A mobility outfitter supplies nature parks and estates with one-seat powered wheelchairs for riders who cannot walk the grounds. It sets up each chair for one customer's site: grass, gravel, ramps, and single stone steps that ordinary powered chairs cannot pass. The rider drives alone. A helper must be able to stop the chair, and to push it when the power is off. The outfitter services the chairs itself with hand tools, so wearing parts should be ordinary trade items.

The chair lives outdoors in rain, mud and dust, from -5 to 40 °C. It passes gates 800 mm wide and turns on short landings. Riders get on from the front, push up on one armrest, and stand on one footrest.

The maker is a small frame-building and machining shop. Its largest reamer is 25 mm, and its tumbler for deburring does not take long plates.

| Need | Target or limit |
|---|---|
| Volume | 50 a year |
| Cost to build | 15,000 euros at most |
| Rider | 100 kg |
| Mass without rider | 100 kg at most |
| Supply | 24 V, as the site's chargers |
| Speed on the flat | at least 5 km/h |
| Stop from full speed | within 1 m, footrest off the ground |
| Single dry step | 140 mm, rider seated |
| Slope, to drive and to park on | 8° |
| Range on grass | 10 km |
| Overall width | 780 mm at most |
| Length when driving on the flat | 1,150 mm at most |
| Seat surface above ground | 530 mm at most |
| Load on one footrest, down | 1,000 N |
| Load on one armrest, down | 760 N |
| Load on top of backrest, rearward | 300 N |

## Design

**What the step and the slope ask**

The parts add up to about 115 kg, so I size everything for 215 kg with the rider, or 2,109 N.

- Slope of 8° on grass, rolling resistance 0.1: 2,109 × (0.139 + 0.1) × 0.3 m = 151 N m at the two wheels.
- Parking on 8°: 2,109 × 0.139 × 0.3 = 88 N m.
- A 600 mm wheel at a 140 mm edge touches it 58° from the vertical. Climbing on its own grip would take a friction of tan 58° = 1.6. No tyre gives that, so something must push from behind.

I draw the climbing gear for 160 mm, because the ground at the foot of a step wears hollow.

**Getting over the edge**

1. **Two driven 600 mm wheels beside the seat.** They steer by their speed difference. Four such wheels, two a side, need at least 1,200 mm of length, over the limit of 1,150. A chair that balances on two wheels falls when the power fails.

2. **A powered flipper behind.** It is 570 mm long and has two 150 mm hub-motor wheels at its tip. Raised 21°, it lets the chair lean back about 16°, which lifts the foot bow's underside from 105 to about 210 mm. The tip wheels then push the tyres against the edge while the flipper goes down. On a 160 mm tread the tip must reach 285 mm below its pivot. That is 17° below its floor position, and it can go 40°.

3. **Rear arms that the flipper moves.** With the flipper down the chair is 1,298 mm long, too long for driving, so the flipper stows upright. As it rises, a 73 mm link on each side swings an arm down, and a 125 mm omni wheel lands 368 mm behind the axle. Separate actuators would do the same, but the cost aim rules them out.

4. **A sprung front support.** Under braking the chair pitches forward. Fixed anti-tip wheels near the floor would strike the step, so two 100 mm rollers hang on a fork that lifts 15°. A coil spring holds them down with about 370 N and gives 24 mm, so the tyres keep their grip on a sill. The rollers rise about 11 mm behind the footplates, where they could catch a heel. A steel heel guard 60 mm high therefore stands on the rear edge of each footplate. At full lift, with the spring pressed in, the rollers clear it by about 8 mm.

**Torque, axis by axis**

| Axis | Needs | Has |
|---|---|---|
| Each wheel | 76 N m on the slope; about 110 at a step (estimate) | 1.9 × 56 × 0.85 = 90 rated, 280 peak |
| Each tip wheel | about 23 N m at a step (estimate) | 8 rated, 25 peak |
| Flipper | about 490 N m (estimate) | 600 from 8° down to 55° up; 540 at 17° down; 360 and 405 at the ends |
| Front support | 370 N × 0.378 m = 140 N m; with the whole weight on the rollers in a hard stop, 2,109 × 0.378 = 797 | 8,000 N × 0.11 m, rated 860 |

5. **Wheel drive.** A 24 V, 600 W steering-type motor drives a 14:1 planetary gearbox, then a 20-tooth pinion and an 80-tooth gear: 56:1. The motors lie across the chair above the axle. Their brakes' release yokes end 32 mm apart, and their tops are 4 mm under the seat pan. A rib between the seat beams keeps the pan off them. The wheel shaft runs in two 6206 bearings 70 mm apart, one each side of the gear. With the whole weight on one wheel and half of it sideways at the tread, the outer bearing takes (2,109 × 79 + 1,050 × 300) / 70 = 6.9 kN. Spring-applied brakes hold 2 × 1.5 × 56 = 168 N m.

6. **Two equal 8 kN screw actuators.** They hold without power. The flipper's crank is 88 mm and the front support's horns are 110 mm.

7. **One pivot shaft for flipper and front support.** At 860 N m the rollers carry 2.3 kN, and the shaft takes about 8.1 kN. As one central load over its full 437 mm, this gives 8,100 × 437 / 4 / 3,742 mm³ = 237 MPa. The shaft is a 35 mm tube of 42CrMo4 with a 20 mm bore, at 32 HRC, ground and chromed. A solid bar is 12% stiffer and 1.1 kg heavier, and mass is already the tightest target.

**Frame, seat and wheels**

8. **A 6.35 mm S355 plate on each side.** It locates drive, pivot shaft, rear arm and actuator tube from one laser-cut blank. A frame of tubes alone would need a machined pad for each. Tubes of 25 × 2 mm form the posts and carry the armrests and backrest.

9. **Aluminium for the long swinging arms and the seat.** The flipper's arms, the fork's stays and the rear arms are 6061 plate. Seat pan and back plate are folded 5052 sheet.

10. **Trade wheels.** The tyre sits on a 17-inch motorcycle rim with 36 spokes, and only the hub is ours. Any motorcycle shop can replace tyre or tube.

**Power, leads and stopping**

11. **A 25.6 V, 40 Ah battery** slides in from behind. Guide pins find it before the floating contacts do. Two stop buttons, one for the rider and one at the back for the helper, break the contactor's and the brakes' supply. So does the switch on the lever that frees the wheels for pushing.

12. **Leads.** One cable per armrest runs through its tubes. Leads to the flipper and the fork are clipped along their arms. Split entry frames let leads pass with their plugs on.

**Making fifty a year**

- Plates: laser-cut. Footplates, heel guards, cranks and rear arms are tumbled. Side plates, stays, flipper arms, seat pan, back plate and battery tray are too long for that, so their edges are brushed to 0.3 mm.
- Bores for the shaft and its bushes, 35 and 39 mm: beyond the reamer, so they are bored in a fixture after welding. The rear arms' 28 mm bush holes are bored too.
- Drive plate and gear case: milled, with bores and dowel holes in one set-up. Left and right are the same pieces.
- Gears: hobbed, case-hardened, then ground in the bore.
- Fenders, grips and control box: printed in PA12. The quantity would not repay an injection mould.
- Cushions: self-skinning foam, held by hook-and-loop tape so that they peel off the seat screws.

**Putting it together**

1. Weld the frame, footrest, fork, horns and flipper; bore or ream their pivots; coat.
2. Fit control box and docking plate to the tray.
3. Build each drive on the bench and bolt it to its side plate.
4. Fit footrest, rear arms and both actuators.
5. Hold fork and flipper between the bosses and push the pivot shaft through; pin links and rods.
6. Lay in the leads and shut the box.
7. Fit seat, armrests, fenders, wheels and battery.

For service, the wheel comes off with four M10 bolts and the battery with one plunger, once its cover is off. To open the control box, the seat pan and back plate come off first, and the battery comes out so that the lid can slide to the rear.

**Check against the brief**

| Target | Verdict |
|---|---|
| Cost | not costed: parts and shop hours must be priced at 50 a year before release; served by link-driven arms, equal drives, trade wheels and printed covers |
| Rider 100 kg | to be tested |
| Mass 100 kg | missed: about 115 kg, and the resistor, deeper back spines and further guards add to it; question to the buyer: is that acceptable, or must I look for 15 kg and more, first in side plates and wheels, at a higher cost? |
| 24 V | met for the loads, from 25.6 V; open for charging: question to the buyer: do the site's chargers suit lithium iron phosphate? |
| 5 km/h | met: 53 rpm gives 6.0 |
| Stop within 1 m | to be tested; estimate 0.6 m from 6 km/h with rollers down |
| Step 140 mm | to be tested; needs friction of about 0.7 |
| Slope 8° | to be tested for grip on grass; the torque is enough: 180 N m rated for 151, 168 for 88 |
| Range 10 km | to be tested; 1,024 Wh at 68% efficiency, over 211 N of rolling resistance, gives 11.9 km, or 10.9 with 46 W for brakes and contactor |
| Width | met: 701 of 780 mm |
| Length | met: 1,006 of 1,150 mm; it turns in a circle of about 1,120, to be compared with the site's landings |
| Seat surface | met: 474 of 530 mm |
| Rain, mud, dust, -5 to 40 °C | not shown; motors, brakes and actuators need a sealing grade, and the battery a cut-off for charging in frost |
| Helper's push | to be tested; 211 N on flat grass, plus the drives' drag |
| Footrest, armrest, backrest loads | to be tested; 90 MPa in the foot bow, 90 in the arm stub, both of 355; 66 in the back spines with the load at the pad's top edge, but welded 5052 may yield at 65, so they must be deeper. Tipping with the rider on one footplate is still to be worked out |

Weak spots, all open:
- Above 3 km/h the rollers must be on the floor, and below it within 8 mm of the floor, or the footrest may strike in a hard stop. The control board holds the chair to 3 km/h unless the front actuator's position sensor shows them down, and to a crawl, its speed still to be found by test, while they are higher than 8 mm; it lifts them only below these speeds.
- The tip motors work near their peak on a step. Their load and heating must be worked out before release, or stronger ones fitted.
- The flipper's torque falls toward both ends of its travel; the need there is not yet calculated.
- The rising rollers can still be reached from the side and above the heel guards: a hand or loose clothing could be caught there. Guards must close these gaps.
- No resistor takes the braking energy when the battery is full. Downhill the motors could then stop braking, so the power bus needs a switched resistor, to be sized for a long run down 8° at full speed with a stop at its end; it adds some mass.
- The front sensor's cable passes its port without a grommet; one must be added.

The model that follows has no resistor yet, nor the deeper back spines, further guards, grommet, sealing grades and frost cut-off. All of these, the speed limits, with the crawl speed found by test, and the open calculations must be done before any chair is released; the mass waits for the buyer's answer.

design.py (build123d, millimetres) builds the pieces and their assembly, and ends with product, the parts list, where each made piece names the folder of its shop programs. Its other words: bodies: what moves as one, the first standing still; joins: how the copies of a body hold; joints: a tree, each at 0 in the pose drawn; stops: copies that meet at the end of a range; loops: pins that close a linkage; couples: gears, screws, belts and cables; rolls: how it runs on the floor; springs: their two ends; cables: drawn only; order: each copy with the way it comes from, and how far; show: about six seconds of the product at work; along: threaded on before the wire is fixed; seat: steadied by a rider; carries: the load of its use; yearly: how many are made in a year; spec: the ratings, loads, sizes and flows of such a product; drives: what moves each axis; tools: tool points with their payload. Part 1 of 5:

FILE: design.py
"""Off-road, step-climbing electric wheelchair: two driven wheels, a rear flipper, a sprung front support and two rear arms.

x runs to the rider's left, y to the rear, z up. Pairs of numbers are (y, z) in the side view.
"""

import math

from build123d import *


# ---- Wheels
TYRE_R, TRACK = 300, 604
AXLE = (0, TYRE_R)
CROWN_R, KNOB_H, KNOB_LONG, KNOB_PAIRS = 58, 9, 19, 28
KNOB_ROWS = ([(0, 30), (36, 21), (-36, 21)], [(16, 23), (-16, 23), (50, 13), (-50, 13)])  # angle round the crown, width; square blocks
RIM_SEAT_R, RIM_W, RIM_LIP_R = 216, 55, 230  # motorcycle rim 17 x 2.15 inch
SPOKE_SEAT_R, SPOKE_LONG, SPOKE_D, SPOKE_SWEEP, SPOKE_THREAD = 202, 154, 4, 30, 12
SPOKE_IN, NIPPLE_D, NIPPLE_LONG, NIPPLE_SQUARE = 10, 6.4, 17, 5.8  # a spoke is screwed so far into the hub
LOBES, LOBE_R, LOBE_FLANK, LOBE_ENTRY, LOBE_SHIFT = 9, 70, 40, 10, 10
HUB_Z, HUB_FLANGE, HUB_BARREL, HUB_BORE = (51, 119), 19, 98, 88
SPOKE_ROWS = (7, 14)  # from the hub's end faces
HUB_PILOT, HUB_PCD = 40, 62

# ---- Frame
FRAME_X, TUBE_D, TUBE_WALL, SIDE_T = 200, 25, 2, 6.35
SIDE_IN = FRAME_X + TUBE_D / 2
SIDE_OUT = SIDE_IN + SIDE_T
NOTCH = 5  # a notched tube ends this far short of the axis that it meets
RAIL_Z, RAIL_KNEE_Y, RAIL_BEND_R = 570, 135, 50
POST_KNEE, POST_LEAN, POST_BEND_R, POST_DROP = (-216, RAIL_Z), 18.5, 80, 254
CROSSBAR, CROSSBAR_D, CROSSBAR_WALL, CROSSBAR_LONG = (315, 735), 26.9, 2.6, 336
UPRIGHT_RISE, UPRIGHT_LONG = 57.5, 430
STUB_D, STUB_WALL, STUB_X, STUB_PORT = 21.3, 2, (148, 288), 16  # half-inch pipe, which fits the crossbar's bore
STUB_NOTCH, STUB_HOLE = 21.5, 22  # in the upright, and in the armrest
SUPPORT_SPLAY, SUPPORT_TOP, SUPPORT_DROP, SUPPORT_BEND_R = 36, 68, 325, 50
FOOT_SPIGOT, FOOT_TOP, FOOT_THREAD = 12, 42, 17
STUD_D, STUD_LONG, STUD_Y, STUD_THREAD = 12, 18, 100, 12
BEAM_W, BEAM_H, BEAM_WALL, BEAM_Y = 40, 25, 3, (-111, 175)
BEAM_SCREW_X, BEAM_SCREW_Y, SEAT_HOLE, SEAT_RIB_T = 105, 10, 7.5, 6
NUT_HOLE, NUT_HEAD, NUT_LONG, NUT_THREAD = 9, (10, 0.6), 11.8, 6.5  # blind rivet nut M6 with a reduced head, as set
ANCHOR, ANCHOR_TUBE, ANCHOR_TUBE_D, ANCHOR_TUBE_WALL = (-160, 318), (-128, 378), 32, 4  # actuators' fixed pins and their cross tube
LUG_T, LUG_GAP, LUG_R, LUG_THROAT_R, PIN_D = 6.35, 24, 15, 15, 12
SIDE_OUTLINE = [(-298, 338), (-267, 430), (-150, 458), (128, 458), (176, 532), (205, 532), (240, 440), (248, 350), (330, 286), (326, 240),
                (236, 228), (236, 182),  # the rear link's pin swings into this corner
                (226, 166), (180, 162), (0, 196), (-105, 238)]  # the lower edge
SIDE_WINDOWS = [[(-243, 412), (-166, 430), (-166, 352), (-108, 335), (-108, 268), (-264, 346)],  # drill and reamer reach the anchor lugs here
                [(112, 354), (146, 405), (212, 405), (218, 358)]]

# ---- Footrest
LEG_D, LEG_SPAN, LEG_SCREW, LEG_THREAD = 20, (205, 385), 232, 12  # measured down the post from its knee
COLLAR_AT, COLLAR_D, COLLAR_H = 350, 30, 6
BOW_DROP, BOW_BEND_R = 477, 55
PLATE_W, PLATE_LONG, PLATE_T, PLATE_X, PLATE_TILT, PLATE_LIFT = 116, 208, 3.04, 73, 6, 22
PLATE_SLOTS = [(18, 8, [(-37, 20), (0, 44), (37, 20)]), (39, 10, [(-25, 44), (25, 44)]),
               (139, 10, [(-25, 44), (25, 44)]), (160, 8, [(-37, 20), (0, 44), (37, 20)]),
               (186, 20, [(-21, 36), (21, 36)])]  # from the toe, length, (middle, width)
RIB_X, RIB_T = 54, 4.76
GUARD_SIZE, GUARD_AT = (92, 60), 96  # heel guard: width and height, and its rear face from the footplate's middle; the rollers rise close behind it

# ---- Seat
SEAT_Z, SEAT_NOSE_Y, SEAT_REAR_Y, SEAT_NOSE_R, APRON_LONG = 470, -150, 168, 45, 189
FOAM_T, PAN_T, PAN_W, PAN_R, PAN_APRON = 19, 3.42, 336, 5, 167
PAN_FLANGE_X, PAN_FLANGE_H, PAN_FLANGE_LEAN, PAN_FLANGE_Y = 174, 32, 10, (-115, 150)  # they stiffen the pan and back the wings
TAPE, TAPE_X, TAPE_AT = (50, 180, 2), 55, (30, -180)  # hook-and-loop tape: its places on the pan and down the back plate
WING_H, WING_IN, WING_OUT = 68, (163, 177), (171, 186)  # half widths at the foot and the top
SEAT_PAD, SEAT_PAD_Y = (296, 235, 4), -97
CALF_PAD, CALF_PAD_AT = (308, 126, 7), 93
BACK_LEAN, BACK_SLOT, BACK_NECK = 23, (232, 56, 13), (136, 28)  # slot: width, lower and upper edge under the bar
BACK_RIB, BACK_RIB_AT, BACK_RIB_PITCH = (244, 33, 8), 140, 49
SEAM_W, BACK_SEAM_AT = 2.4, 38
HEAD_PAD, HEAD_LEAN, HEAD_RISE = (308, 122, 38), 10, 1.5
SPINE_X, SPINE_T, SPINE_DEEP, SPINE_SPAN = 124, 6.35, 18, (130, 100)  # ribs behind the back plate: length under the bar and up the pad
CLAMP_X, CLAMP_T, CLAMP_SCREW, CLAMP_HALF, CLAMP_THREAD = 108, 12.7, 19.5, 25, 11
PAN_TOP = SEAT_Z - FOAM_T
BEAM_TOP = PAN_TOP - PAN_T

# ---- Armrests; lengths run rearward from the arm support
ARM_X, ARM_D, ARM_WALL, ARM_SLOPE, ARM_SPAN, ARM_ENDS = 276, 90, 3, 4.2, 392, (-47, 420)
ARM_SEAT, ARM_SEATS_LONG = 85, (74, 55)  # both ends of the tube are bored
ARM_SPIGOT = ARM_SEAT - 0.2
NOSE_LONG, NOSE_BORE, NOSE_SEAT, STICK_D, ARM_SCREW_TILT = 48, 56, 14, 30, 12
CAP_GROOVE, CAP_LONG = 5, 64
CAP_SPIGOT, CAP_BORE, CAP_END = 54, 68, 3
PANEL_HOLE, PANEL_SPOT, DRAINS_AT = 16.27, (21, 1.3), (-28, 31)  # 16 mm panel parts in spot-faced holes of 41/64 inch
PANEL_ANGLE, PANEL_AT = {1: 0, -1: -20}, {1: [62], -1: [62, 110]}  # gauge inside the left arm; stop button and key outside the right
BEZEL_D, BEZEL_FACE = 88, 10
BEZEL_SPIGOT, BEZEL_BORE, BEZEL_SCREW = 15, 74, 10
BEZEL_RING, BEZEL_GROOVE = (82, 1.5), (82.6, 2, 2.1)  # O-ring; its groove's diameter, place and width
LENS_R, LENS_W, LENS_ARC, LENS_T, LENS_PLAY = 32.5, 13, 93, 4, 0.4
LAMP_BOARD_D, LAMP_SCREW_X, LAMP_SPACER, LAMP_THREAD, BOARD_T = 73, 17, 4, 6, 1.6
ARM_PAD_W, ARM_PAD_T, ARM_PAD_ENDS, ARM_PAD_TURN = 60, 3, (21, 373), 25
STICK_PIVOT, STICK_FLANGE, STICK_COLLAR_H, STICK_STEM, GRIP_AT = 44, (37, 7), 5, 8, 61
STICK_RING, STICK_GROOVE, STICK_DIMPLE = (29, 2), (33.1, 2.7), 3  # O-ring; its recess; the set screw enters the body so far
GRIP_ROWS = [(0, 21, 23, 0), (9, 28, 31, 1), (38, 29, 35, 5), (66, 28, 36, 8), (76, 28, 38, 7)]  # height, width, depth, lean
GRIP_FLUTE, GRIP_FLUTE_W, GRIP_FLUTE_X = ((1, 15), (7, 62)), 6, 13

# ---- Wheel drive; z runs outward from the side plate, y toward the motor
MODULE, GEAR_TEETH, PINION_TEETH, BACKLASH, PLANET_RATIO = 2, 80, 20, 0.1, 14
CENTRES, MOTOR_LEAN = MODULE * (GEAR_TEETH + PINION_TEETH) / 2, 9
CASE_R, CASE_WALL, CASE_FLOOR, CASE_H = (96, 52), 11, 6, 35.5
GASKET_T, GASKET_GAP = 0.6, 0.5  # as cut, and squeezed
DRIVE_T, DRIVE_BOSS, DRIVE_BOSS_D = 12, 7, 100
CASE_Z = DRIVE_T + GASKET_GAP
SHAFT_D, BEARING_OD, BEARING_W, BEARING_Z, BEARING_SHOULDER = 30, 62, 16, (-4, 66), 54  # ball bearings 6206; both rings are pressed, so their clearance is C4
BEARING_SEAT, SHAFT_SEAT, END_FLOAT = BEARING_OD - 0.03, SHAFT_D + 0.01, 0.3  # N7 and k6
JOURNAL_D, SEAL_Z, SEAL_W = 40, 84, 7  # shaft seal 40 x 62 x 7
HOUSING_D, HOUSING_Z, HOUSING_FLANGE, HOUSING_PCD = 74, (35, 92), (100, 7), 88
FLANGE_D, FLANGE_Z, PILOT_H, TAIL_D, TAIL_LONG = 84, (94, 106), 6, 15, 18
LOCKNUT, TAIL_Z = (44, 10.7), -17  # self-locking nut GUK M30 x 1.5; the thread ends, and the encoder begins, at TAIL_Z
GEAR_Z, GEAR_HUB_D, GEAR_HOLES = (14, 34), 46, (6, 49, 40)  # lightening holes: count, radius, diameter
GEAR_KEY, PINION_KEY = (8, 7, 50, 4), (6, 6, 20, 3.5)  # DIN 6885: width, height, length, depth in the shaft
PINION_BORE, PINION_Z = 18, (13, 35)
MOTOR_D, GEARBOX_LONG, MOTOR_LONG, BRAKE_LONG, GEARBOX_PILOT, GEARBOX_PCD = 90, 66, 96, 36, 50, 70
MOTOR_PCD, BRAKE_PCD = 78, 72
MOUNT_BOLTS = [(x, y) for x in (-59, 59) for y in (-41, 41)]
MOUNT_DOWELS = [(-72, 0), (72, 0)]
DOWEL_SLOT = (1, 0.03)  # of each pair of dowels, one locates in a reamed hole and one clocks in a slot, so much longer and wider than it
READER_SCREWS, READER_THREAD, GEARBOX_SINK, CASE_DOWEL_DEEP = [(-14, -38), (14, -38)], 7, 6.5, 10
VENT = (0, 128)
DRIVER, DRIVER_SIZE, DRIVER_PITCH = (142, 288), (104, 72, 27), (92, 58)
WHEEL_Z = TRACK / 2 - SIDE_OUT

# ---- Flipper and front support
PIVOT, PIVOT_D, PIVOT_BORE, BOSS_D, BOSS_SPIGOT, BOSS_X = (200, 200), 35, 20, 52, 44, 186.5
PIVOT_THREAD, PIVOT_WASHER = (24, 1.5, 15), (25, 44, 4)  # in the shaft's ends: diameter, pitch, depth; washer ISO 7089 M24
PIVOT_SCREW_LONG, PIVOT_SCREW_COLLAR, PIVOT_SCREW_SOCKET = 14, (29, 4), (12, 7.5)  # DIN 908 M24 x 1.5
BUSH_OD, BUSH_LONG, BUSH_FLANGE, BUSH_CHAMFER = 39, 16, (47, 2), 2  # flanged lined bush 35 x 39
END_PLAY, HUB_TUBE_BORE = 0.4, 38
FRONT_HUB_D, FRONT_HUB_LONG, HORN_R, HORN_ANGLE, FORK_HALF = 52, 48, 110, 90, 75
STAY_X, STAY_T = 58, 15.88
# Fully raised and sprung, the left stay passes under the motor of the flipper's actuator
STAY_UPPER = [(200, 229), (-120, 165), (-148, 152), (-196, 78), (-225, 66)]  # the end lies under the footplates
STAY_LOWER = [(-218, 32), (-168, 36), (-122, 122), (-96, 134), (43, 151), (65, 113), (200, 174)]  # its lobe takes the spring's seat
ROLLER, ROLLER_D, ROLLER_W, ROLLER_HUB = (-178, 58), 100, 22, 30
# The spring holds the rollers down with 370 N, and gives by 24 mm at 20 N/mm, so that the tyres keep their grip on a sill or a ramp
SPRING_R, SPRING_ANGLE, SPRING_SWING = 125, 205, 3.6  # from the pivot; degrees of travel
SPRING_D, SPRING_WIRE, SPRING_COILS, SPRING_FREE, SPRING_FITTED = 48, 8, 3.5, 68, 62
SPRING_SEAT, SPRING_POST_D, SPRING_STEM_D, SPRING_HEAD_T, POST_THREAD = (50, STAY_T), 30, 16, 8, 20
HORN_ARM = [(24, -23), (97, 70), (147, 70), (147, 80), (85, 102), (-15, 25)]  # along the spring's seat, and up from it
HORN_THROAT_R, HORN_CORNER_R = 12, 4
TIP_BAR_AT, TIP_BAR_SIZE, TIP_BAR_TILT, TIP_RECESS = 42, (24, 12.7), -78, 2  # ahead of the rollers' axis
STAY_CABLE, STAY_CABLE_D, STAY_PORT = [(112, 182), (-95, 160), (-135, 143), (-184, 86)], 5, 16  # the tip switch's cable along the left stay
STAY_PORT_SINK = 4  # both mouths of the cable's port are countersunk
PORT_BOW = (5, 90)  # beyond the port the cable stands off the stay: how far, and for how long
CLIP_RISE, CLIP_SCREW, CLIP_LEG, CLIP_THREAD = 2.3, 11.5, 1.6, 10  # P-clips: the cable lies so far off the face
FLIPPER_LONG, FLIPPER_T, FLIPPER_X, FLIPPER_HUB_D, STOW = 570, 12.7, 173, 50, 75
FLIPPER_KNEE, KNEE_R, TIP_EYE_R = (463, 74), 26, 22  # the arms arch over the step's edge until the tip wheels meet its riser
KNEE_TUBE, KNEE_TUBE_D, KNEE_TUBE_WALL = (483, 60), 30, 3
FLIPPER_SLOTS = [((160, 20), 15, (255, 39), 14), ((318, 51), 13, (405, 65), 12)]
FLIPPER_CABLE, FLIPPER_CLIPS_AT, TIP_CABLE_D = [(62, 44), (110, 25), (483, 87)], (18, 178), 6  # a tip motor's cable along its arm
TIP_D, TIP_W, TIP_GAP, TIP_SHOULDER, TIP_AXLE = 150, 48, 12, 28, (16, 14, 36)  # hub motor wheel; its axle: thread, flats, length
CRANK_R, CRANK_ANGLE, CRANK_X, TIE_R, TIE_ANGLE, TIE_D, TIE_WALL = 88, 72, 114, 78, -25, 40, 5
ACTUATOR_SHUT, ACTUATOR_STROKE, ACTUATOR_ROD, ACTUATOR_OFFSET = 298, 155, 22, 54
ROOT_R, TIE_EYE_R = FLIPPER_HUB_D / 2 + 12, TIE_D / 2 + 11
STAY_HUB_X = FRONT_HUB_LONG / 2 + BUSH_FLANGE[1] + END_PLAY
FLIPPER_HUB_X = FORK_HALF + 2 * BUSH_FLANGE[1] + END_PLAY
FLIPPER_HUB_LONG = BOSS_X - END_PLAY - BUSH_FLANGE[1] - FLIPPER_HUB_X
FLIPPER_IN, FLIPPER_OUT = FLIPPER_X - FLIPPER_T / 2, FLIPPER_X + FLIPPER_T / 2
FLIPPER_ANGLE = math.degrees(math.asin((TIP_D / 2 - PIVOT[1]) / FLIPPER_LONG))

# ---- Rear arms: as the flipper stows, a link draws each one down, and the chair stands level on their omni wheels
REAR_PIVOT, REAR_LONG, REAR_T, REAR_EYES = (300, 266), 215, 15.88, (26, 15, 17)  # eyes: round the pivot, the link's pin and the wheel's bolt
REAR_CRANK_R, REAR_CRANK_ANGLE, LINK_R, LINK_ANGLE, LINK_LONG, LINK_T, LINK_EYE_R = 78, -60, 72, 18, 73, 6.35, 14
REAR_PIVOT_D, REAR_BUSH_OD, REAR_BUSH_FLANGE, REAR_BUSH_CHAMFER = 25, 28, (35, 1.5), 1.5  # flanged lined bush 25 x 28
REAR_BUSH_LONG, REAR_SHIM, REAR_SPIGOT, REAR_HEAD, REAR_THREAD = 16.5, 2, 20, (36, 2.5), 16
LINK_BUSH, LINK_WASHER_T, LINK_PIN_HEAD = (14, 7, (20, 1)), 2.5, 2  # flanged lined bush 12 x 14: outside, length, flange
OMNI_D, OMNI_W, AXLE_BOLT_D = 125, 44, 12
REAR_OUT = SIDE_IN - REAR_SHIM - REAR_BUSH_FLANGE[1]
REAR_IN = REAR_OUT - REAR_T
LINK_X = (FLIPPER_OUT + REAR_IN) / 2

# ---- Battery and electrics
TRAY_W, TRAY_T, TRAY_R, TRAY_Z, TRAY_Y = 265.5, 1.9, 2, 345, (64, 474)
TRAY_CHEEK = [(64, 360), (146, 360), (152, 422), (215, 440), (262, 440), (474, 395)]
TRAY_WINDOWS = [(312, 150, 66), (400, 150, 66)]  # y, across, along
BRACE, BRACE_Y, BUMPER = (30, 15, 2), 194, (12, 6)  # the box tube under the tray, and the flipper's rubber stops on it
BATTERY, BATTERY_Y = (260, 210, 168), 262
DOCK_T, DOCK_H, DOCK_SCREW_Z, DOCK_THREAD = 9.53, 56, (16, 42), 12  # the plate that stops the battery
GUIDE_X, GUIDE_Z, GUIDE_D, GUIDE_LONG = 105, 20, 10, 36  # two pins that find the battery before its contacts do, and keep it out back to front
CATCH_Y, CATCH_BOSS, CATCH_THREAD, CATCH_PIN = 452, (22, 18.5), (12, 1.5, 20), 6  # index plunger under the battery
COVER_Y, COVER_LOW, COVER_TAIL, COVER_SCREWS = (312, 464), 368, (240, 110), [(332, 381), (448, 381)]  # tail: width, height
COVER_PAD, COVER_GAP = (120, 25, 3), 2  # foam as sold, and squeezed
STRIP_T, STRIP_W = 4.76, 16  # a strip on each cheek takes the cover's screws
BOX, BOX_Y, BOX_WALL, LID_T = (254, 156, 62), 144, 3, 3.04
LID_FOAM, LID_GAP, LID_STOP_D = 3, 2, 7  # the foam gasket as cut, and squeezed down to the four stops
BOARD, BOARD_Y, BOARD_Z = (216, 44), -51, 12
BOARD_SCREWS = [(x, y) for x in (-104, 0, 104) for y in (-18, 18)]
LID_SCREWS = [(x, y) for x in (-120, 120) for y in (-71, 71)]
BOX_SCREWS = [(x, y) for x in (-98, 98) for y in (-16, 26)]
ENTRY, ENTRY_Y, ENTRY_Z = (70, 18), -29, 42
ENTRY_HOLES = [(-29, 5), (-21, 5), (-13, 5), (-5, 5), (3, 5), (13, 8), (26, 11)]
SIDE_SOCKET_X, SWITCH_SOCKET, SUPPLY_SOCKET, RETURN_SOCKET = 84, (68, 15), (-50, 15), (-14, 15)  # on the control board
LAMP_SOCKETS = {"trunk": (0, -17), "joystick": (0, 2), "stop": (-7, -7), "key": (7, -7)}  # on the lamp board, as the armrest's frame sees them
BUS_AT, CONTACTOR_AT, POWER_X, POWER_Z, PART_SCREW_X, PART_SEAT = (0, -10), (-45, 26), (-24, 24), 38, 36, 12
PLUG_SCREW_X, PLUG_BODY, PLUG_NOSE = 44, (100, 26, 16.5), (72, 22)
LEVER_AT, LEVER_SCREW_X, LEVER_FOOT = -160, 22, 4.5
FLOOR_Z = TRAY_Z + TRAY_T

# ---- Fenders and fittings
FENDER_R, FENDER_T, FENDER_SKIRT = 334, 3, 258
FENDER_ROWS = [(56, 111, 34), (68, 117, 34), (81, 123, 38), (94, 128, 43), (106, 131, 40)]  # angle round the axle, outer edge, radius of the skirt
FENDER_RIB, FENDER_RIB_AT = (6, 1.5), 21  # in from the outer edge
SLEEVE_D, SLEEVE_DROP, SLEEVE_END_Y, RAIL_SLEEVE_Y, TIE_AT = 33, 66, -140, (-46, 92), 130
BOTTLE_D, BOTTLE_H, BOTTLE_OFF, BOTTLE_AT = 70, 165, (31, -45), 357
CAMERA_Y, WASHER_T = -118, 1.6

EDGE_BREAK = 0.3  # on the cut edges of long plates and on the armrests' ends; small pieces are tumbled
PITCH = {3: 0.5, 4: 0.7, 5: 0.8, 6: 1, 8: 1.25, 10: 1.5, 12: 1.75}
CLEAR = {3: 3.4, 4: 4.5, 5: 5.5, 6: 6.6, 8: 9, 10: 11, 12: 13}
UP = (Align.CENTER, Align.CENTER, Align.MIN)
DOWN = (Align.CENTER, Align.CENTER, Align.MAX)
SIDES = (1, -1)  # left, right


# ---------------------------------------------------------------- Geometry helpers
def sin(degrees):
    return math.sin(math.radians(degrees))


def cos(degrees):
    return math.cos(math.radians(degrees))


def tan(degrees):
    return math.tan(math.radians(degrees))


def polar(r, degrees, start=(0, 0)):
    return (start[0] + r * cos(degrees), start[1] + r * sin(degrees))


def ring_of(r, count, first=0):
    return [polar(r, first + k * 360 / count) for k in range(count)]


def less(point, origin):
    return (point[0] - origin[0], point[1] - origin[1])


def meet(a, angle_a, b, angle_b):
    """Where two lines cross, each through a point at an angle."""
    run = ((b[0] - a[0]) * sin(angle_b) - (b[1] - a[1]) * cos(angle_b)) / sin(angle_b - angle_a)
    return polar(run, angle_a, a)


def heading(a, b):
    return math.degrees(math.atan2(b[1] - a[1], b[0] - a[0]))


def swung(point, degrees, about=(0, 0)):
    return polar(math.dist(about, point), heading(about, point) + degrees, about)


def elbow(a, long_a, b, long_b):
    """Where two links meet, to the right of the line from a to b."""
    span = math.dist(a, b)
    return polar(long_a, heading(a, b) - math.degrees(math.acos((long_a**2 + span**2 - long_b**2) / (2 * long_a * span))), a)


def side(x, at=(0, 0), turn=0):
    """Stands a piece that is drawn in the side view at x: its X, Y, Z go along y, z, x."""
    return Location(Plane.YZ.offset(x)) * Pos(*at) * Rot(0, 0, turn)


def aim(at, way):
    """A place whose Z points along way."""
    return Location(Plane(origin=at, z_dir=way))


FLIP = Rot(180, 0, 0)


def outline(points, radius=0):
    """A closed polygon with rounded corners."""
    if sum(a[0] * b[1] - a[1] * b[0] for a, b in zip(points, [*points[1:], points[0]])) < 0:
        points = points[::-1]
    with BuildSketch() as flat:
        Polygon(*points, align=None)
        if radius:
            fillet(flat.vertices(), radius)
    return flat.sketch


def belt(a, ra, b, rb):
    """Two circles and the straight flanks that join them."""
    way, spread = heading(a, b), math.degrees(math.acos((ra - rb) / math.dist(a, b)))
    with BuildSketch() as flat:
        with BuildLine():
            ThreePointArc(polar(ra, way + spread, a), polar(ra, way + 180, a), polar(ra, way - spread, a))
            Line(polar(ra, way - spread, a), polar(rb, way - spread, b))
            ThreePointArc(polar(rb, way - spread, b), polar(rb, way, b), polar(rb, way + spread, b))
            Line(polar(rb, way + spread, b), polar(ra, way + spread, a))
        make_face()
    return flat.sketch


def turned(profile):
    """A piece of revolution about Z from (diameter, z) corners."""
    with BuildPart() as piece:
        with BuildSketch(Plane.XZ):
            add(outline([(d / 2, z) for d, z in profile]))
        revolve(axis=Axis.Z)
    return piece.part


def solid(profile):
    """A turned piece without a bore."""
    return turned([(0, profile[0][1]), *profile, (0, profile[-1][1])])


def hollow(profiles):
    """A turned piece from its outside and its bore, both listed with z rising."""
    return turned(profiles[0] + profiles[1][::-1])


def tube(d, wall, start, end):
    return turned([(d - 2 * wall, start), (d, start), (d, end), (d - 2 * wall, end)])


def bent_tube(points, radius, d, wall):
    """A tube through the corners of a flat path."""
    with BuildPart() as piece:
        with BuildLine() as path:
            FilletPolyline(*points, radius=radius)
        with BuildSketch(Plane(origin=points[0], z_dir=less(points[1], points[0]))):
            Circle(d / 2)
            Circle(d / 2 - wall, mode=Mode.SUBTRACT)
        sweep(path=path.line)
    return piece.part


def folded(points, thick, radius):
    """The section of a folded sheet whose left face runs through the points; radius: inside, one for all bends or one for each."""
    radii = radius if isinstance(radius, tuple) else (radius,) * len(points)
    ways = [heading(a, b) for a, b in zip(points, points[1:])]
    back = [polar(thick, w - 90, p) for w, p in zip(ways, points)]
    far = [back[0], *(meet(back[k], ways[k], back[k + 1], ways[k + 1]) for k in range(len(ways) - 1)), polar(thick, ways[-1] - 90, points[-1])]
    with BuildSketch() as flat:
        add(outline(points + far[::-1]))
        for k in range(1, len(points) - 1):
            inner, outer = (points[k], far[k]) if sin(ways[k] - ways[k - 1]) > 0 else (far[k], points[k])
            fillet(flat.vertices().sort_by_distance((*inner, 0))[0], radii[k - 1])
            fillet(flat.vertices().sort_by_distance((*outer, 0))[0], radii[k - 1] + thick)
    return flat.sketch


def deburred(blank, thick):
    """A cut piece with the edges of its outline and its windows broken on both faces."""
    with BuildPart() as piece:
        add(blank)
        sheets = [f for f in piece.faces().filter_by(GeomType.PLANE) if f.area > thick / 2 * f.outer_wire().length]
        rims = [(f, e) for f in sheets for wire in f.wires() if len(wire.edges()) > 1 and wire.length > 60 for e in wire.edges()]
        sides = [(f, f.edges()) for f in piece.faces()]
        chamfer([e for f, e in rims if any(e in edges and abs(g.normal_at(e @ 0.5).dot(f.normal_at())) < 0.1 for g, edges in sides)], EDGE_BREAK)
    return piece.part


def flatted(d, across):
    """A circle with two flats."""
    with BuildSketch() as flat:
        Circle(d / 2)
        Rectangle(d, across, mode=Mode.INTERSECT)
    return flat.sketch


def tapped(d, depth, pitch=None):
    """The room of a blind tapped hole, from z = 0 down; it is drilled three pitches deeper."""
    pitch = pitch or PITCH[d]
    core = round(d - pitch, 1)
    return turned([(0, 0), (d, 0), (d, -depth), (core, -depth), (core, -depth - 3 * pitch), (0, -depth - 3 * pitch - 0.3 * core)])


def pad(width, length, height, corner, edge):
    """A cushion's raised field, standing on z = 0."""
    with BuildPart() as piece:
        with BuildSketch():
            RectangleRounded(width, length, corner)
        extrude(amount=height)
        fillet(piece.edges().group_by(Axis.Z)[-1], edge)
    return piece.part


def keyway(key):
    """The room that a key takes in a shaft along Z, whose surface lies at x = 0."""
    with BuildPart() as room:
        with BuildSketch(Plane.YZ.offset(-key[3])):
            SlotOverall(key[2], key[0], rotation=90)
        extrude(amount=key[1])
    return room.part


def spur_teeth(teeth):
    """Involute teeth of 20 degrees, the first one on +X."""
    pitch_r = MODULE * teeth / 2
    base_r, tip_r, root_r = pitch_r * cos(20), pitch_r + MODULE, pitch_r - 1.25 * MODULE
    involute = lambda r: math.degrees(math.sqrt((r / base_r) ** 2 - 1) - math.acos(base_r / r))
    half = lambda r: 90 / teeth - math.degrees(BACKLASH / 2 / pitch_r) + involute(pitch_r) - involute(max(r, base_r))
    low = root_r + 0.3 * MODULE
    radii = [low + (tip_r - low) * k / 4 for k in range(5)]
    foot = half(low) + math.degrees(0.2 * MODULE / root_r)
    with BuildSketch() as flat:
        with BuildLine():
            for middle in (k * 360 / teeth for k in range(teeth)):
                for way in (-1, 1):
                    Line(polar(root_r, middle + way * foot), polar(low, middle + way * half(low)))
                    Spline([polar(r, middle + way * half(r)) for r in radii])
                RadiusArc(polar(tip_r, middle - half(tip_r)), polar(tip_r, middle + half(tip_r)), -tip_r)
                RadiusArc(polar(root_r, middle + foot), polar(root_r, middle + 360 / teeth - foot), -root_r)
        make_face()
    return flat.sketch


# ---------------------------------------------------------------- Places worked out from the sizes
POST_DOWN = 270 - POST_LEAN
ARM_ORIGIN = polar(-ARM_SPAN, ARM_SLOPE, CROSSBAR)
RAIL_JOINT = meet(POST_KNEE, 0, ARM_ORIGIN, 90 + ARM_SLOPE)
RAIL_END = meet((RAIL_KNEE_Y, RAIL_Z), UPRIGHT_RISE - 90, CROSSBAR, UPRIGHT_RISE)
POST_PATH = [polar(POST_DROP, POST_DOWN), (0, 0), (RAIL_JOINT[0] - NOTCH - POST_KNEE[0], 0)]
RAIL_PATH = [(NOTCH, 0), (RAIL_KNEE_Y - RAIL_JOINT[0], 0), less(polar(-NOTCH, UPRIGHT_RISE - 90, RAIL_END), RAIL_JOINT)]
SUPPORT_PATH = [polar(SUPPORT_TOP, SUPPORT_SPLAY - 90), (ARM_X - FRAME_X, -(ARM_X - FRAME_X) / tan(SUPPORT_SPLAY)), (ARM_X - FRAME_X, -SUPPORT_DROP)]
BOW_PATH = [(-FRAME_X, BOW_DROP - COLLAR_AT), (-FRAME_X, 0), (FRAME_X, 0), (FRAME_X, BOW_DROP - COLLAR_AT)]
BOW = polar(BOW_DROP, POST_DOWN, POST_KNEE)
FENDER_STUDS = [RAIL_JOINT, (STUD_Y, RAIL_Z)]
FENDER_IN = SIDE_IN + STUD_LONG - SIDE_OUT
MOTOR = polar(CENTRES, 90 - MOTOR_LEAN, AXLE)
PAN_KNEE = meet((0, PAN_TOP), 0, polar(FOAM_T, -POST_LEAN, (SEAT_NOSE_Y, SEAT_Z)), POST_DOWN)
PAN_PATH = [polar(PAN_APRON, POST_DOWN, PAN_KNEE), PAN_KNEE, (BEAM_Y[1] - 1, PAN_TOP)]
BACK_UP = 90 - BACK_LEAN
BACK_TOUCH = polar(CROSSBAR_D / 2, -BACK_LEAN, CROSSBAR)  # where the back plate lies on the crossbar
HEAD_FOOT = polar(BACK_NECK[1], BACK_UP, BACK_TOUCH)
BACK_PATH = [(BEAM_Y[1] + 1, PAN_TOP), meet((0, PAN_TOP), 0, BACK_TOUCH, BACK_UP), HEAD_FOOT,
             polar(HEAD_RISE + HEAD_PAD[1] - 6, 90 - HEAD_LEAN, HEAD_FOOT)]
SEAT_PULL = 90 + (90 - POST_LEAN) / 2  # the seat's mould opens midway between seat and apron
TIP_BAR = polar(TIP_BAR_AT, TIP_BAR_TILT - 90, ROLLER)
CLIPS = [(polar(0.6 * math.dist(a, b), heading(a, b), a), heading(a, b) + 90)
         for a, b in zip(STAY_CABLE[:2], STAY_CABLE[1:3])]  # place, way to the screw
HORN_PIN = polar(HORN_R, HORN_ANGLE, PIVOT)
CRANK_PIN = polar(CRANK_R, FLIPPER_ANGLE + CRANK_ANGLE, PIVOT)
FLIPPER_TIP = polar(FLIPPER_LONG, FLIPPER_ANGLE, PIVOT)
TIE, FLIPPER_TIE = polar(TIE_R, TIE_ANGLE), polar(TIE_R, FLIPPER_ANGLE + TIE_ANGLE, PIVOT)
FLIPPER_CLIPS = [(polar(along, heading(*FLIPPER_CABLE[1:]), FLIPPER_CABLE[1]), heading(*FLIPPER_CABLE[1:]) - 90) for along in FLIPPER_CLIPS_AT]
BUMPER_AT = (BRACE_Y + BRACE[0] / 2, TRAY_Z - BRACE[1] / 2)
CASE_LINE = (CASE_R[0] - CASE_WALL / 2, CASE_R[1] - CASE_WALL / 2)
CASE_SCREWS = [polar(CASE_LINE[0], a) for a in (20, 160, 205, 248, 292, 335)] + [polar(CASE_LINE[1], a, (0, CENTRES)) for a in (28, 90, 152)]
CASE_DOWELS = [polar(CASE_LINE[0], a) for a in (0, 180)]


def on_flipper(point):
    """A point of the flipper's arm in the side view."""
    return polar(math.hypot(*point), heading((0, 0), point) + FLIPPER_ANGLE, PIVOT)


def on_spring(along, up):
    """A point from the pivot: along the spring's seat, and up from it."""
    return polar(up, SPRING_ANGLE - 90, polar(along, SPRING_ANGLE))


def link_ends(turn):
    """The link's pins in the flipper and in the rear arm, with the flipper raised by turn."""
    pin = polar(LINK_R, FLIPPER_ANGLE + LINK_ANGLE + turn, PIVOT)
    return pin, elbow(pin, LINK_LONG, REAR_PIVOT, REAR_CRANK_R)


LINK_FRONT, LINK_REAR = link_ends(0)
REAR_ANGLE = heading(REAR_PIVOT, LINK_REAR) - REAR_CRANK_ANGLE
REAR_AXLE = polar(REAR_LONG, REAR_ANGLE, REAR_PIVOT)


def from_drive(point):
    """A point of the drive plate in the side view."""
    return polar(point[1], 90 - MOTOR_LEAN, polar(point[0], -MOTOR_LEAN, AXLE))


def grid(middle, pitch):
    return [(middle[0] + i * pitch[0] / 2, middle[1] + j * pitch[1] / 2) for i in (-1, 1) for j in (-1, 1)]


BEAM_SCREWS = grid((0, 0), (2 * BEAM_SCREW_X, 2 * BEAM_SCREW_Y))
POST_NOTCH, POST_HOLE = aim(less(RAIL_JOINT, POST_KNEE), polar(1, 90 + ARM_SLOPE)), aim(polar(LEG_SCREW, POST_DOWN), polar(1, -POST_LEAN))
RAIL_NOTCHES = [aim((0, 0), polar(1, 90 + ARM_SLOPE)), aim(less(RAIL_END, RAIL_JOINT), polar(1, UPRIGHT_RISE))]
CLAMP_HOLES = [aim((k * CLAMP_SCREW, 0, 0), (0, -1, 0)) for k in SIDES]
LEG_HOLE = aim((0, LEG_D / 2, LEG_SCREW), (0, 1, 0))


def spoke_lines():
    """For each spoke: where it enters the hub, and its seat in the rim."""
    lines = []
    for end, inward, shift in ((HUB_Z[0], 1, 0), (HUB_Z[1], -1, LOBE_SHIFT)):
        for lobe in (shift + k * 360 / LOBES for k in range(LOBES)):
            for way, row in zip((1, -1), SPOKE_ROWS):
                entry = polar(LOBE_ENTRY, lobe + way * (90 + LOBE_FLANK), polar(LOBE_R, lobe))
                lines.append((Vector(*entry, end + inward * row), Vector(*polar(SPOKE_SEAT_R, lobe + way * SPOKE_SWEEP), WHEEL_Z - inward * 3)))
    return lines


SPOKES = [aim(seat, seat - entry) for entry, seat in spoke_lines()]
SPOKE_HOLES = [aim(entry, seat - entry) * Pos(0, 0, 1) for entry, seat in spoke_lines()]
SPOKE_FEET = [aim(entry, seat - entry) * Pos(0, 0, -SPOKE_IN) for entry, seat in spoke_lines()]


def dowel_slot(d, at, turn=0):
    """It points at the other dowel, so that their distance is free."""
    with BuildSketch() as flat:
        with Locations(at):
            SlotOverall(d + DOWEL_SLOT[0], d + DOWEL_SLOT[1], rotation=turn)
    return flat.sketch


# ---------------------------------------------------------------- Frame
SIDE_DOWELS = [from_drive(p) for p in MOUNT_DOWELS]


def side_plate_blank():
    with BuildPart() as plate:
        with BuildSketch():
            add(outline(SIDE_OUTLINE, 10))
            add([outline(window, 10) for window in SIDE_WINDOWS], mode=Mode.SUBTRACT)
            add(belt(AXLE, DRIVE_BOSS_D / 2 + 1, MOTOR, MOTOR_D / 2 + 1), mode=Mode.SUBTRACT)  # the gearmotor passes here
            for places, d in (([from_drive(p) for p in MOUNT_BOLTS], CLEAR[8]), (SIDE_DOWELS[:1], 8),
                              ([PIVOT], BOSS_SPIGOT + 0.3), ([ANCHOR_TUBE], ANCHOR_TUBE_D + 0.4), (grid(DRIVER, DRIVER_PITCH), 4),
                              ([REAR_PIVOT], REAR_SPIGOT)):
                with Locations(*places):
                    Circle(d / 2, mode=Mode.SUBTRACT)
            add(dowel_slot(8, SIDE_DOWELS[1], -MOTOR_LEAN), mode=Mode.SUBTRACT)
        extrude(amount=SIDE_T)
    return plate.part


def make_side_plate():
    return deburred(side_plate_blank(), SIDE_T)


def make_seat_beam():
    with BuildPart() as beam:
        with BuildSketch(Plane.YZ):
            RectangleRounded(BEAM_W, BEAM_H, BEAM_WALL + 1)
            RectangleRounded(BEAM_W - 2 * BEAM_WALL, BEAM_H - 2 * BEAM_WALL, 1, mode=Mode.SUBTRACT)
        extrude(amount=SIDE_IN, both=True)
        with Locations(*[(x, y, BEAM_H / 2) for x, y in BEAM_SCREWS]):
            Cylinder(NUT_HOLE / 2, 2 * BEAM_WALL + 2, mode=Mode.SUBTRACT)
            Cylinder(NUT_HEAD[0] / 2, NUT_HEAD[1], align=DOWN, mode=Mode.SUBTRACT)  # the rivet nut's head lies flush
    return beam.part


SEAT_RIB_LONG = BEAM_Y[1] - BEAM_Y[0] - BEAM_W


def make_seat_rib():
    """It joins the beams between the two brakes, and keeps the pan off the motors."""
    with BuildPart() as rib:
        Box(SEAT_RIB_T, SEAT_RIB_LONG, BEAM_H)
    return rib.part


def make_tray_brace():
    wide, high, wall = BRACE
    with BuildPart() as brace:
        with BuildSketch(Plane.YZ):
            RectangleRounded(wide, high, wall + 1)
            RectangleRounded(wide - 2 * wall, high - 2 * wall, 1, mode=Mode.SUBTRACT)
        extrude(amount=SIDE_IN, both=True)
    return brace.part


def make_anchor_tube():
    return tube(ANCHOR_TUBE_D, ANCHOR_TUBE_WALL, -SIDE_OUT, SIDE_OUT)


def make_anchor_lug():
    through, top = less(ANCHOR_TUBE, ANCHOR), BEAM_TOP - BEAM_H - ANCHOR[1]
    beam, throat = BEAM_Y[0] - ANCHOR[0], (24, 33)
    with BuildPart() as lug:
        with BuildSketch() as flat:
            add(outline([polar(LUG_R, 180 - POST_LEAN), (14, 87), (beam - 16, top), (beam + 16, top), (through[0] + 25, through[1] - 16), throat,
                         polar(LUG_R, -POST_LEAN)]))
            fillet(flat.vertices().sort_by_distance((*throat, 0))[0], LUG_THROAT_R)
            Circle(LUG_R)
            Circle(PIN_D / 2, mode=Mode.SUBTRACT)
            with Locations(through):
                Circle(ANCHOR_TUBE_D / 2 + 0.2, mode=Mode.SUBTRACT)
        extrude(amount=LUG_T / 2, both=True)
    return lug.part


def pivot_boss_profile():
    inner, step, outer = BOSS_X, SIDE_IN, SIDE_OUT
    return ([(BOSS_D - 2, inner), (BOSS_D, inner + 1), (BOSS_D, step), (BOSS_SPIGOT, step), (BOSS_SPIGOT, outer - 0.5), (BOSS_SPIGOT - 1, outer)],
            [(PIVOT_D + 2, inner), (PIVOT_D, inner + 1), (PIVOT_D, outer - 1), (PIVOT_D + 2, outer)])


def make_pivot_boss():
    return hollow(pivot_boss_profile())


DOCK_HALF, DOCK_SCREWS = TRAY_W / 2 - TRAY_T, [(BATTERY_Y - DOCK_T / 2, FLOOR_Z + z) for z in DOCK_SCREW_Z]


def tray_cheek():
    """The side of the battery tray, notched round the rear seat beam."""
    with BuildSketch() as flat:
        add(outline([(TRAY_Y[0], TRAY_Z), *TRAY_CHEEK, (TRAY_Y[1], TRAY_Z)]))
        with Locations((BEAM_Y[1] - 10, BEAM_TOP)):
            Rectangle(BEAM_W + 20.4, 2 * BEAM_H, mode=Mode.SUBTRACT)
        with Locations(*DOCK_SCREWS):
            Circle(CLEAR[5] / 2, mode=Mode.SUBTRACT)
    return flat.sketch


def tray_floor_holes():
    with BuildSketch() as flat:
        with Locations(*[(x, BOX_Y + y) for x, y in BOX_SCREWS]):
            Circle(CLEAR[4] / 2)
        with Locations((0, CATCH_Y)):
            Circle(CLEAR[CATCH_THREAD[0]] / 2)
        for y, across, along in TRAY_WINDOWS:
            with Locations((0, y)):
                RectangleRounded(across, along, 15)
    return flat.sketch


def battery_tray_blank():
    half, top = TRAY_W / 2 - TRAY_T, BEAM_TOP
    with BuildPart() as tray:
        with BuildSketch(Plane.XZ.offset(-TRAY_Y[0])):
            add(folded([(-half, top), (-half, FLOOR_Z), (half, FLOOR_Z), (half, top)], TRAY_T, TRAY_R))
        extrude(amount=TRAY_Y[0] - TRAY_Y[1])
        with BuildSketch(Plane.YZ):
            add(tray_cheek())
        extrude(amount=TRAY_W, both=True, mode=Mode.INTERSECT)
        extrude(tray_floor_holes(), amount=FLOOR_Z + 1, mode=Mode.SUBTRACT)
    return tray.part

def make_battery_tray():
    return deburred(battery_tray_blank(), TRAY_T)


def make_tray_strip():
    with BuildPart() as strip:
        with BuildSketch():
            add(belt(COVER_SCREWS[0], STRIP_W / 2, COVER_SCREWS[1], STRIP_W / 2))
            with Locations(*COVER_SCREWS):
                Circle(2, mode=Mode.SUBTRACT)
        extrude(amount=STRIP_T)
    return strip.part


def make_catch_boss():
    return tube(CATCH_BOSS[0], (CATCH_BOSS[0] - CATCH_THREAD[0]) / 2, 0, CATCH_BOSS[1])


DOCK_HOLES = [aim((s * DOCK_HALF, z, DOCK_T / 2), (s, 0, 0)) for s in SIDES for z in DOCK_SCREW_Z]
GUIDES, PLUG_SCREWS = [(s * GUIDE_X, GUIDE_Z) for s in SIDES], [(s * PLUG_SCREW_X, POWER_Z) for s in SIDES]


def make_docking_plate():
    """The battery bears on z = 0."""
    half = [(DOCK_HALF - 4, 0), (DOCK_HALF, 4), (DOCK_HALF, DOCK_H)]
    with BuildPart() as plate:
        with BuildSketch():
            add(outline(half + [(-x, y) for x, y in half[::-1]]))
            with Locations((0, POWER_Z)):
                RectangleRounded(PLUG_NOSE[0] + 1, PLUG_NOSE[1] + 1, 4, mode=Mode.SUBTRACT)
            for places, d in ((GUIDES, GUIDE_D), (PLUG_SCREWS, 4)):
                with Locations(*places):
                    Circle(d / 2, mode=Mode.SUBTRACT)
        extrude(amount=DOCK_T)
        with Locations(*DOCK_HOLES):
            add(tapped(5, DOCK_THREAD), mode=Mode.SUBTRACT)
    return plate.part


def make_front_post():
    with BuildPart() as post:
        add(bent_tube(POST_PATH, POST_BEND_R, TUBE_D, TUBE_WALL))
        with Locations(POST_NOTCH):
            Cylinder(TUBE_D / 2, 2 * TUBE_D, mode=Mode.SUBTRACT)  # notched for the arm support
        with Locations(POST_HOLE):
            Cylinder(CLEAR[6] / 2, TUBE_D, align=UP, mode=Mode.SUBTRACT)
    return post.part


def make_side_rail():
    with BuildPart() as rail:
        add(bent_tube(RAIL_PATH, RAIL_BEND_R, TUBE_D, TUBE_WALL))
        with Locations(*RAIL_NOTCHES):
            Cylinder(TUBE_D / 2, 2 * TUBE_D, mode=Mode.SUBTRACT)  # notched for the arm support and the upright
    return rail.part


def make_arm_support():
    return bent_tube(SUPPORT_PATH, SUPPORT_BEND_R, TUBE_D, TUBE_WALL)


def arm_foot_profile():
    spigot, low = TUBE_D - 2 * TUBE_WALL - 0.2, -SUPPORT_TOP - FOOT_SPIGOT
    return [(spigot - 2, low), (spigot, low + 1), (spigot, -SUPPORT_TOP), (TUBE_D, -SUPPORT_TOP), (TUBE_D, -FOOT_TOP)]


SADDLE = Rot(0, 0, SUPPORT_SPLAY) * Rot(-90, 0, 0)  # the arm foot, seen from its armrest
ARM_SCREW = Pos(0, 0, -ARM_D / 2) * Rot(0, ARM_SCREW_TILT, 0)  # tilted so that a driver reaches it through the joystick's hole


def make_arm_foot():
    with BuildPart() as foot:
        add(solid(arm_foot_profile()))
        Cylinder(ARM_D / 2, 2 * TUBE_D, rotation=(90, 0, 0), mode=Mode.SUBTRACT)  # the armrest's saddle
        with Locations(ARM_SCREW * Pos(0, 0, 2)):
            add(tapped(6, FOOT_THREAD), mode=Mode.SUBTRACT)
    return foot.part


def make_back_upright():
    with BuildPart() as upright:
        add(tube(TUBE_D, TUBE_WALL, -UPRIGHT_LONG, -NOTCH))
        Cylinder(STUB_NOTCH / 2, 2 * TUBE_D, rotation=(0, 90, 0), mode=Mode.SUBTRACT)  # notched for the stub
    return upright.part


def make_arm_stub():
    with BuildPart() as stub:
        add(tube(STUB_D, STUB_WALL, *STUB_X))
        with Locations(aim((0, 0, FRAME_X), (-1, 0, 0))):
            Cylinder(STUB_PORT / 2, STUB_D, align=UP, mode=Mode.SUBTRACT)  # the armrest's cable comes up here
    return stub.part


def make_back_crossbar():
    return tube(CROSSBAR_D, CROSSBAR_WALL, -CROSSBAR_LONG / 2, CROSSBAR_LONG / 2)


def make_back_clamp():
    """A saddle round the crossbar; two screws draw its legs onto the back plate, which lies at y = 0."""
    bar = CROSSBAR_D / 2
    with BuildPart() as clamp:
        with BuildSketch():
            add(outline([(k * x, y) for k in SIDES for x, y in [(CLAMP_HALF, 0), (CLAMP_HALF, 19), (9, CROSSBAR_D + 6)][::k]], 2))
            SlotCenterPoint((0, 0), (0, bar), CROSSBAR_D + 0.6, mode=Mode.SUBTRACT)
        extrude(amount=CLAMP_T / 2, both=True)
        with Locations(*CLAMP_HOLES):
            add(tapped(5, CLAMP_THREAD), mode=Mode.SUBTRACT)
    return clamp.part


def make_fender_stud():
    with BuildPart() as stud:
        Cylinder(STUD_D / 2, STUD_LONG, align=UP)
        with Locations((0, 0, STUD_LONG)):
            add(tapped(6, STUD_THREAD), mode=Mode.SUBTRACT)
    return stud.part


# ---------------------------------------------------------------- Footrest
def make_foot_bow():
    return bent_tube(BOW_PATH, BOW_BEND_R, TUBE_D, TUBE_WALL)


def make_leg_bar():
    with BuildPart() as leg:
        add(solid([(LEG_D, z) for z in LEG_SPAN]))
        with Locations(LEG_HOLE):
            add(tapped(6, LEG_THREAD), mode=Mode.SUBTRACT)
    return leg.part


def leg_collar_profile():
    return [(COLLAR_D - 4, -COLLAR_H), (COLLAR_D, 2 - COLLAR_H), (COLLAR_D, 0)], [(LEG_D + 0.2, -COLLAR_H), (LEG_D + 0.2, 0)]


def make_leg_collar():
    return hollow(leg_collar_profile())


def make_footplate():
    half, toe, heel = PLATE_W / 2, -PLATE_LONG / 2, PLATE_LONG / 2
    with BuildPart() as plate:
        with BuildSketch():
            add(outline([(-half - 11, toe), (30, toe), (30, toe + 6), (40, toe + 6), (40, toe), (half, toe), (half, heel - 26), (half - 12, heel),
                         (12 - half, heel), (-half, heel - 26), (-half, toe + 11), (-half - 11, toe + 11)], 2))
            for at, long, slots in PLATE_SLOTS:
                for middle, wide in slots:
                    with Locations((middle, toe + at)):
                        RectangleRounded(wide, long, 3, mode=Mode.SUBTRACT)
            for at, way in ((60, 1), (121, -1)):  # strap slits, their ends turned toward each other
                add(outline([(x, toe + at + way * y)
                             for x, y in ((-47, 0), (47, 0), (47, 13), (43.5, 13), (43.5, 3.5), (-43.5, 3.5), (-43.5, 13), (-47, 13))], 1),
                    mode=Mode.SUBTRACT)
        extrude(amount=PLATE_T)
    return plate.part


def make_heel_guard():
    """It stands on the footplate's rear edge, between the heel and the rising rollers."""
    half, high = GUARD_SIZE[0] / 2, GUARD_SIZE[1]
    with BuildPart() as guard:
        with BuildSketch():
            add(outline([(-half, 0), (half, 0), (half, high - 16), (half - 12, high), (12 - half, high), (-half, high - 16)], 2))
        extrude(amount=PLATE_T)
    return guard.part


def make_foot_rib():
    with BuildPart() as rib:
        with BuildSketch():
            add(outline([(-92, PLATE_LIFT), (-92, PLATE_LIFT - 5), (-20, 0), (20, 0), (76, PLATE_LIFT - 5), (76, PLATE_LIFT)]))
            Circle(TUBE_D / 2, mode=Mode.SUBTRACT)
        extrude(amount=RIB_T / 2, both=True)
    return rib.part


# ---------------------------------------------------------------- Seat
def sunk_head(d):
    return 2.24 * d + 0.1


def sunk_hole(d):
    """The room of a countersunk hole for an ISO 10642 screw, from z = 0 down."""
    head = sunk_head(d)
    return turned([(0, 0), (head, 0), (CLEAR[d], (CLEAR[d] - head) / 2), (CLEAR[d], -2 * d), (0, -2 * d)])


PAN_SCREWS = [(x, BEAM_Y[0] + y) for x, y in BEAM_SCREWS] + [(k * BEAM_SCREW_X, BEAM_Y[1] - BEAM_SCREW_Y) for k in SIDES]
CLAMP_SCREWS = grid((0, 0), (2 * CLAMP_X, 2 * CLAMP_SCREW))
BACK_FOOT_SCREWS = [(k * BEAM_SCREW_X, BEAM_Y[1] + BEAM_SCREW_Y) for k in SIDES]


def seat_pan_blank():
    with BuildPart() as pan:
        with BuildSketch(Plane.YZ):
            add(folded(PAN_PATH, PAN_T, PAN_R))
        extrude(amount=PAN_W / 2, both=True)
        with BuildSketch(Plane.XZ.offset(-PAN_FLANGE_Y[0])):
            half = [(PAN_FLANGE_X, PAN_TOP), polar(PAN_FLANGE_H, 90 - PAN_FLANGE_LEAN, (PAN_FLANGE_X, PAN_TOP))]
            add(folded([(-x, z) for x, z in half[::-1]] + half, PAN_T, PAN_R))
        extrude(amount=PAN_FLANGE_Y[0] - PAN_FLANGE_Y[1])
        with Locations(*[(x, y, PAN_TOP) for x, y in PAN_SCREWS]):
            Cylinder(SEAT_HOLE / 2, 4 * PAN_T, mode=Mode.SUBTRACT)
    return pan.part


def make_seat_pan():
    return deburred(seat_pan_blank(), PAN_T)


def facing(at, rise):
    """A plane across the chair through a point of the side view: its Y climbs at that angle, its Z looks forward."""
    return Plane(origin=(0, *at), x_dir=(1, 0, 0), z_dir=(0, -sin(rise), cos(rise)))


def back_windows():
    """What is cut out of the back plate, measured up its slope from the crossbar."""
    wide, low, high = BACK_SLOT
    with BuildSketch() as flat:
        with Locations((0, -(low + high) / 2)):
            RectangleRounded(wide, low - high, 5)
        with Locations(*[(k * (BACK_NECK[0] + PAN_W) / 2, high + 40) for k in SIDES]):
            RectangleRounded(PAN_W, 80, 5)
        with Locations(*[(k * (CLAMP_X + 1), 0) for k in SIDES]):  # ears for the clamps
            RectangleRounded(16, 2 * CLAMP_HALF + 1, 3, mode=Mode.SUBTRACT)
        with Locations(*CLAMP_SCREWS):
            Circle(CLEAR[5] / 2)
    return flat.sketch


def back_plate_blank():
    with BuildPart() as plate:
        with BuildSketch(Plane.YZ):
            add(folded(BACK_PATH[:3] + [polar(20, 90 - HEAD_LEAN, HEAD_FOOT)], PAN_T, PAN_R))
        extrude(amount=PAN_W / 2, both=True)
        with BuildSketch(facing(BACK_TOUCH, BACK_UP)):
            add(back_windows())
            with Locations(*[(k * LEVER_SCREW_X, LEVER_AT) for k in SIDES]):
                Circle(1.5)
        extrude(amount=20, both=True, mode=Mode.SUBTRACT)
        with BuildSketch(facing(HEAD_FOOT, 90 - HEAD_LEAN)):
            add(head_board())
        extrude(amount=-PAN_T)
        with Locations(*[(x, y, PAN_TOP) for x, y in BACK_FOOT_SCREWS]):
            Cylinder(SEAT_HOLE / 2, 4 * PAN_T, mode=Mode.SUBTRACT)
    return plate.part


def make_back_plate():
    return deburred(back_plate_blank(), PAN_T)


def make_back_spine():
    """Welded behind the back plate, it carries the back pad past the slot."""
    head_up, (under, over) = 90 - HEAD_LEAN, SPINE_SPAN
    back = lambda along, deep: polar(along, BACK_UP, polar(PAN_T + deep, -BACK_LEAN, BACK_TOUCH))
    head = lambda along, deep: polar(along, head_up, polar(PAN_T + deep, -HEAD_LEAN, HEAD_FOOT))
    corners = [back(-under, 0), meet(back(0, 0), BACK_UP, head(0, 0), head_up), head(over, 0), head(over, 5),
               meet(back(0, SPINE_DEEP), BACK_UP, head(0, SPINE_DEEP), head_up), back(-under / 2, SPINE_DEEP), back(-under, 5)]
    with BuildPart() as spine:
        with BuildSketch() as flat:
            add(outline(corners))
            fillet([flat.vertices().sort_by_distance((*corner, 0))[0] for corner in corners[3:]], 4)
        extrude(amount=SPINE_T / 2, both=True)
    return spine.part


def head_board():
    """The top of the back plate, which carries the back pad."""
    with BuildSketch() as flat:
        with Locations((0, HEAD_RISE + HEAD_PAD[1] / 2 + 2)):
            RectangleRounded(HEAD_PAD[0] - 12, HEAD_PAD[1] - 16, 20)
    return flat.sketch


SEAT_BEND = 90 - POST_LEAN
SEAT_CENTRE = (SEAT_NOSE_Y + SEAT_NOSE_R * tan(SEAT_BEND / 2), SEAT_Z - SEAT_NOSE_R)  # of the seat's rounded front edge
SEAT_APRON = APRON_LONG - SEAT_NOSE_R * tan(SEAT_BEND / 2)
SEAT_PLACE = Location(facing(SEAT_CENTRE, SEAT_PULL - 90))


def along_seat(section, rear, apron):
    """A section (x, height over the seat's face) carried along the seat, round its front edge and down the apron."""
    with BuildPart() as body:
        for turn, long in ((SEAT_BEND / 2, apron), (-SEAT_BEND / 2, -rear)):
            with BuildSketch(Plane(Rot(turn, 0, 0) * Location(Plane.XZ))) as flat:
                add(outline([(x, h + SEAT_NOSE_R) for x, h in section]))
            extrude(amount=long)
        revolve(flat.sketch, Axis.X, SEAT_BEND)
    return body.part


def make_seat_cushion():
    root = WING_IN[0] - 3  # a seam and its piping run along each wing's root
    half = [(root - 1 - SEAM_W, 0), (root - 1 - SEAM_W / 2, -SEAM_W / 2), (root - 1, 0), (root, 0), (root + 0.5, 2),
            (WING_IN[0], 3), (WING_IN[1], WING_H - 3), (WING_IN[1] + 3, WING_H),
            (WING_OUT[1] - 2, WING_H), (WING_OUT[1], WING_H - 3), (WING_OUT[0], -FOAM_T)]
    local = SEAT_PLACE.inverse()
    with BuildPart() as seat:
        add(along_seat(half + [(-x, h) for x, h in half[::-1]], SEAT_REAR_Y + FOAM_T - SEAT_CENTRE[0], SEAT_APRON))
        split(bisect_by=Plane(local * Location(facing((SEAT_REAR_Y, SEAT_Z), -45))), keep=Keep.BOTTOM)
        with BuildSketch(Plane(local * Location(Plane.YZ))) as knee:  # room for the pan's knee
            add(outline([polar(60, POST_DOWN, PAN_KNEE), PAN_KNEE, polar(60, 0, PAN_KNEE)]))
            fillet(knee.vertices().sort_by_distance((*PAN_KNEE, 0))[0], PAN_R + PAN_T)
        extrude(amount=FRAME_X, both=True, mode=Mode.SUBTRACT)
        for turn in (0, SEAT_BEND / 2 + 1):  # seams across the wings
            with Locations(*[Rot(turn, 0, 0) * aim((k * (WING_IN[0] + 0.6), 0, SEAT_NOSE_R + 4), (k * (WING_IN[1] - WING_IN[0]), 0, WING_H - 6))
                             for k in SIDES]):
                Box(SEAM_W, SEAM_W, WING_H - 7, align=UP, mode=Mode.SUBTRACT)
        with Locations(local * Pos(0, SEAT_PAD_Y + SEAT_PAD[1] / 2, SEAT_Z)):
            add(pad(*SEAT_PAD, 26, 3))
        with Locations(local * Location(facing(polar(CALF_PAD_AT, POST_DOWN, (SEAT_NOSE_Y, SEAT_Z)), 90 - POST_LEAN))):
            add(pad(*CALF_PAD, 22, 6))
    return seat.part


BACK_PLACE = Location(facing(BACK_TOUCH, BACK_UP))


def back_profile():
    """The back cushion's section in the side view, from the seat's rear edge up and round."""
    face = polar(FOAM_T, 180 - BACK_LEAN, BACK_TOUCH)
    corner = BACK_PATH[1]
    return [(SEAT_REAR_Y, SEAT_Z), meet((0, SEAT_Z), 0, face, BACK_UP), polar(-34, BACK_UP, face),
            polar(-15, BACK_UP, polar(9, 180 - BACK_LEAN, BACK_TOUCH)),
            polar(-15, BACK_UP, BACK_TOUCH), polar(7, BACK_UP, corner), polar(7, 180, corner), (SEAT_REAR_Y + FOAM_T, PAN_TOP)]
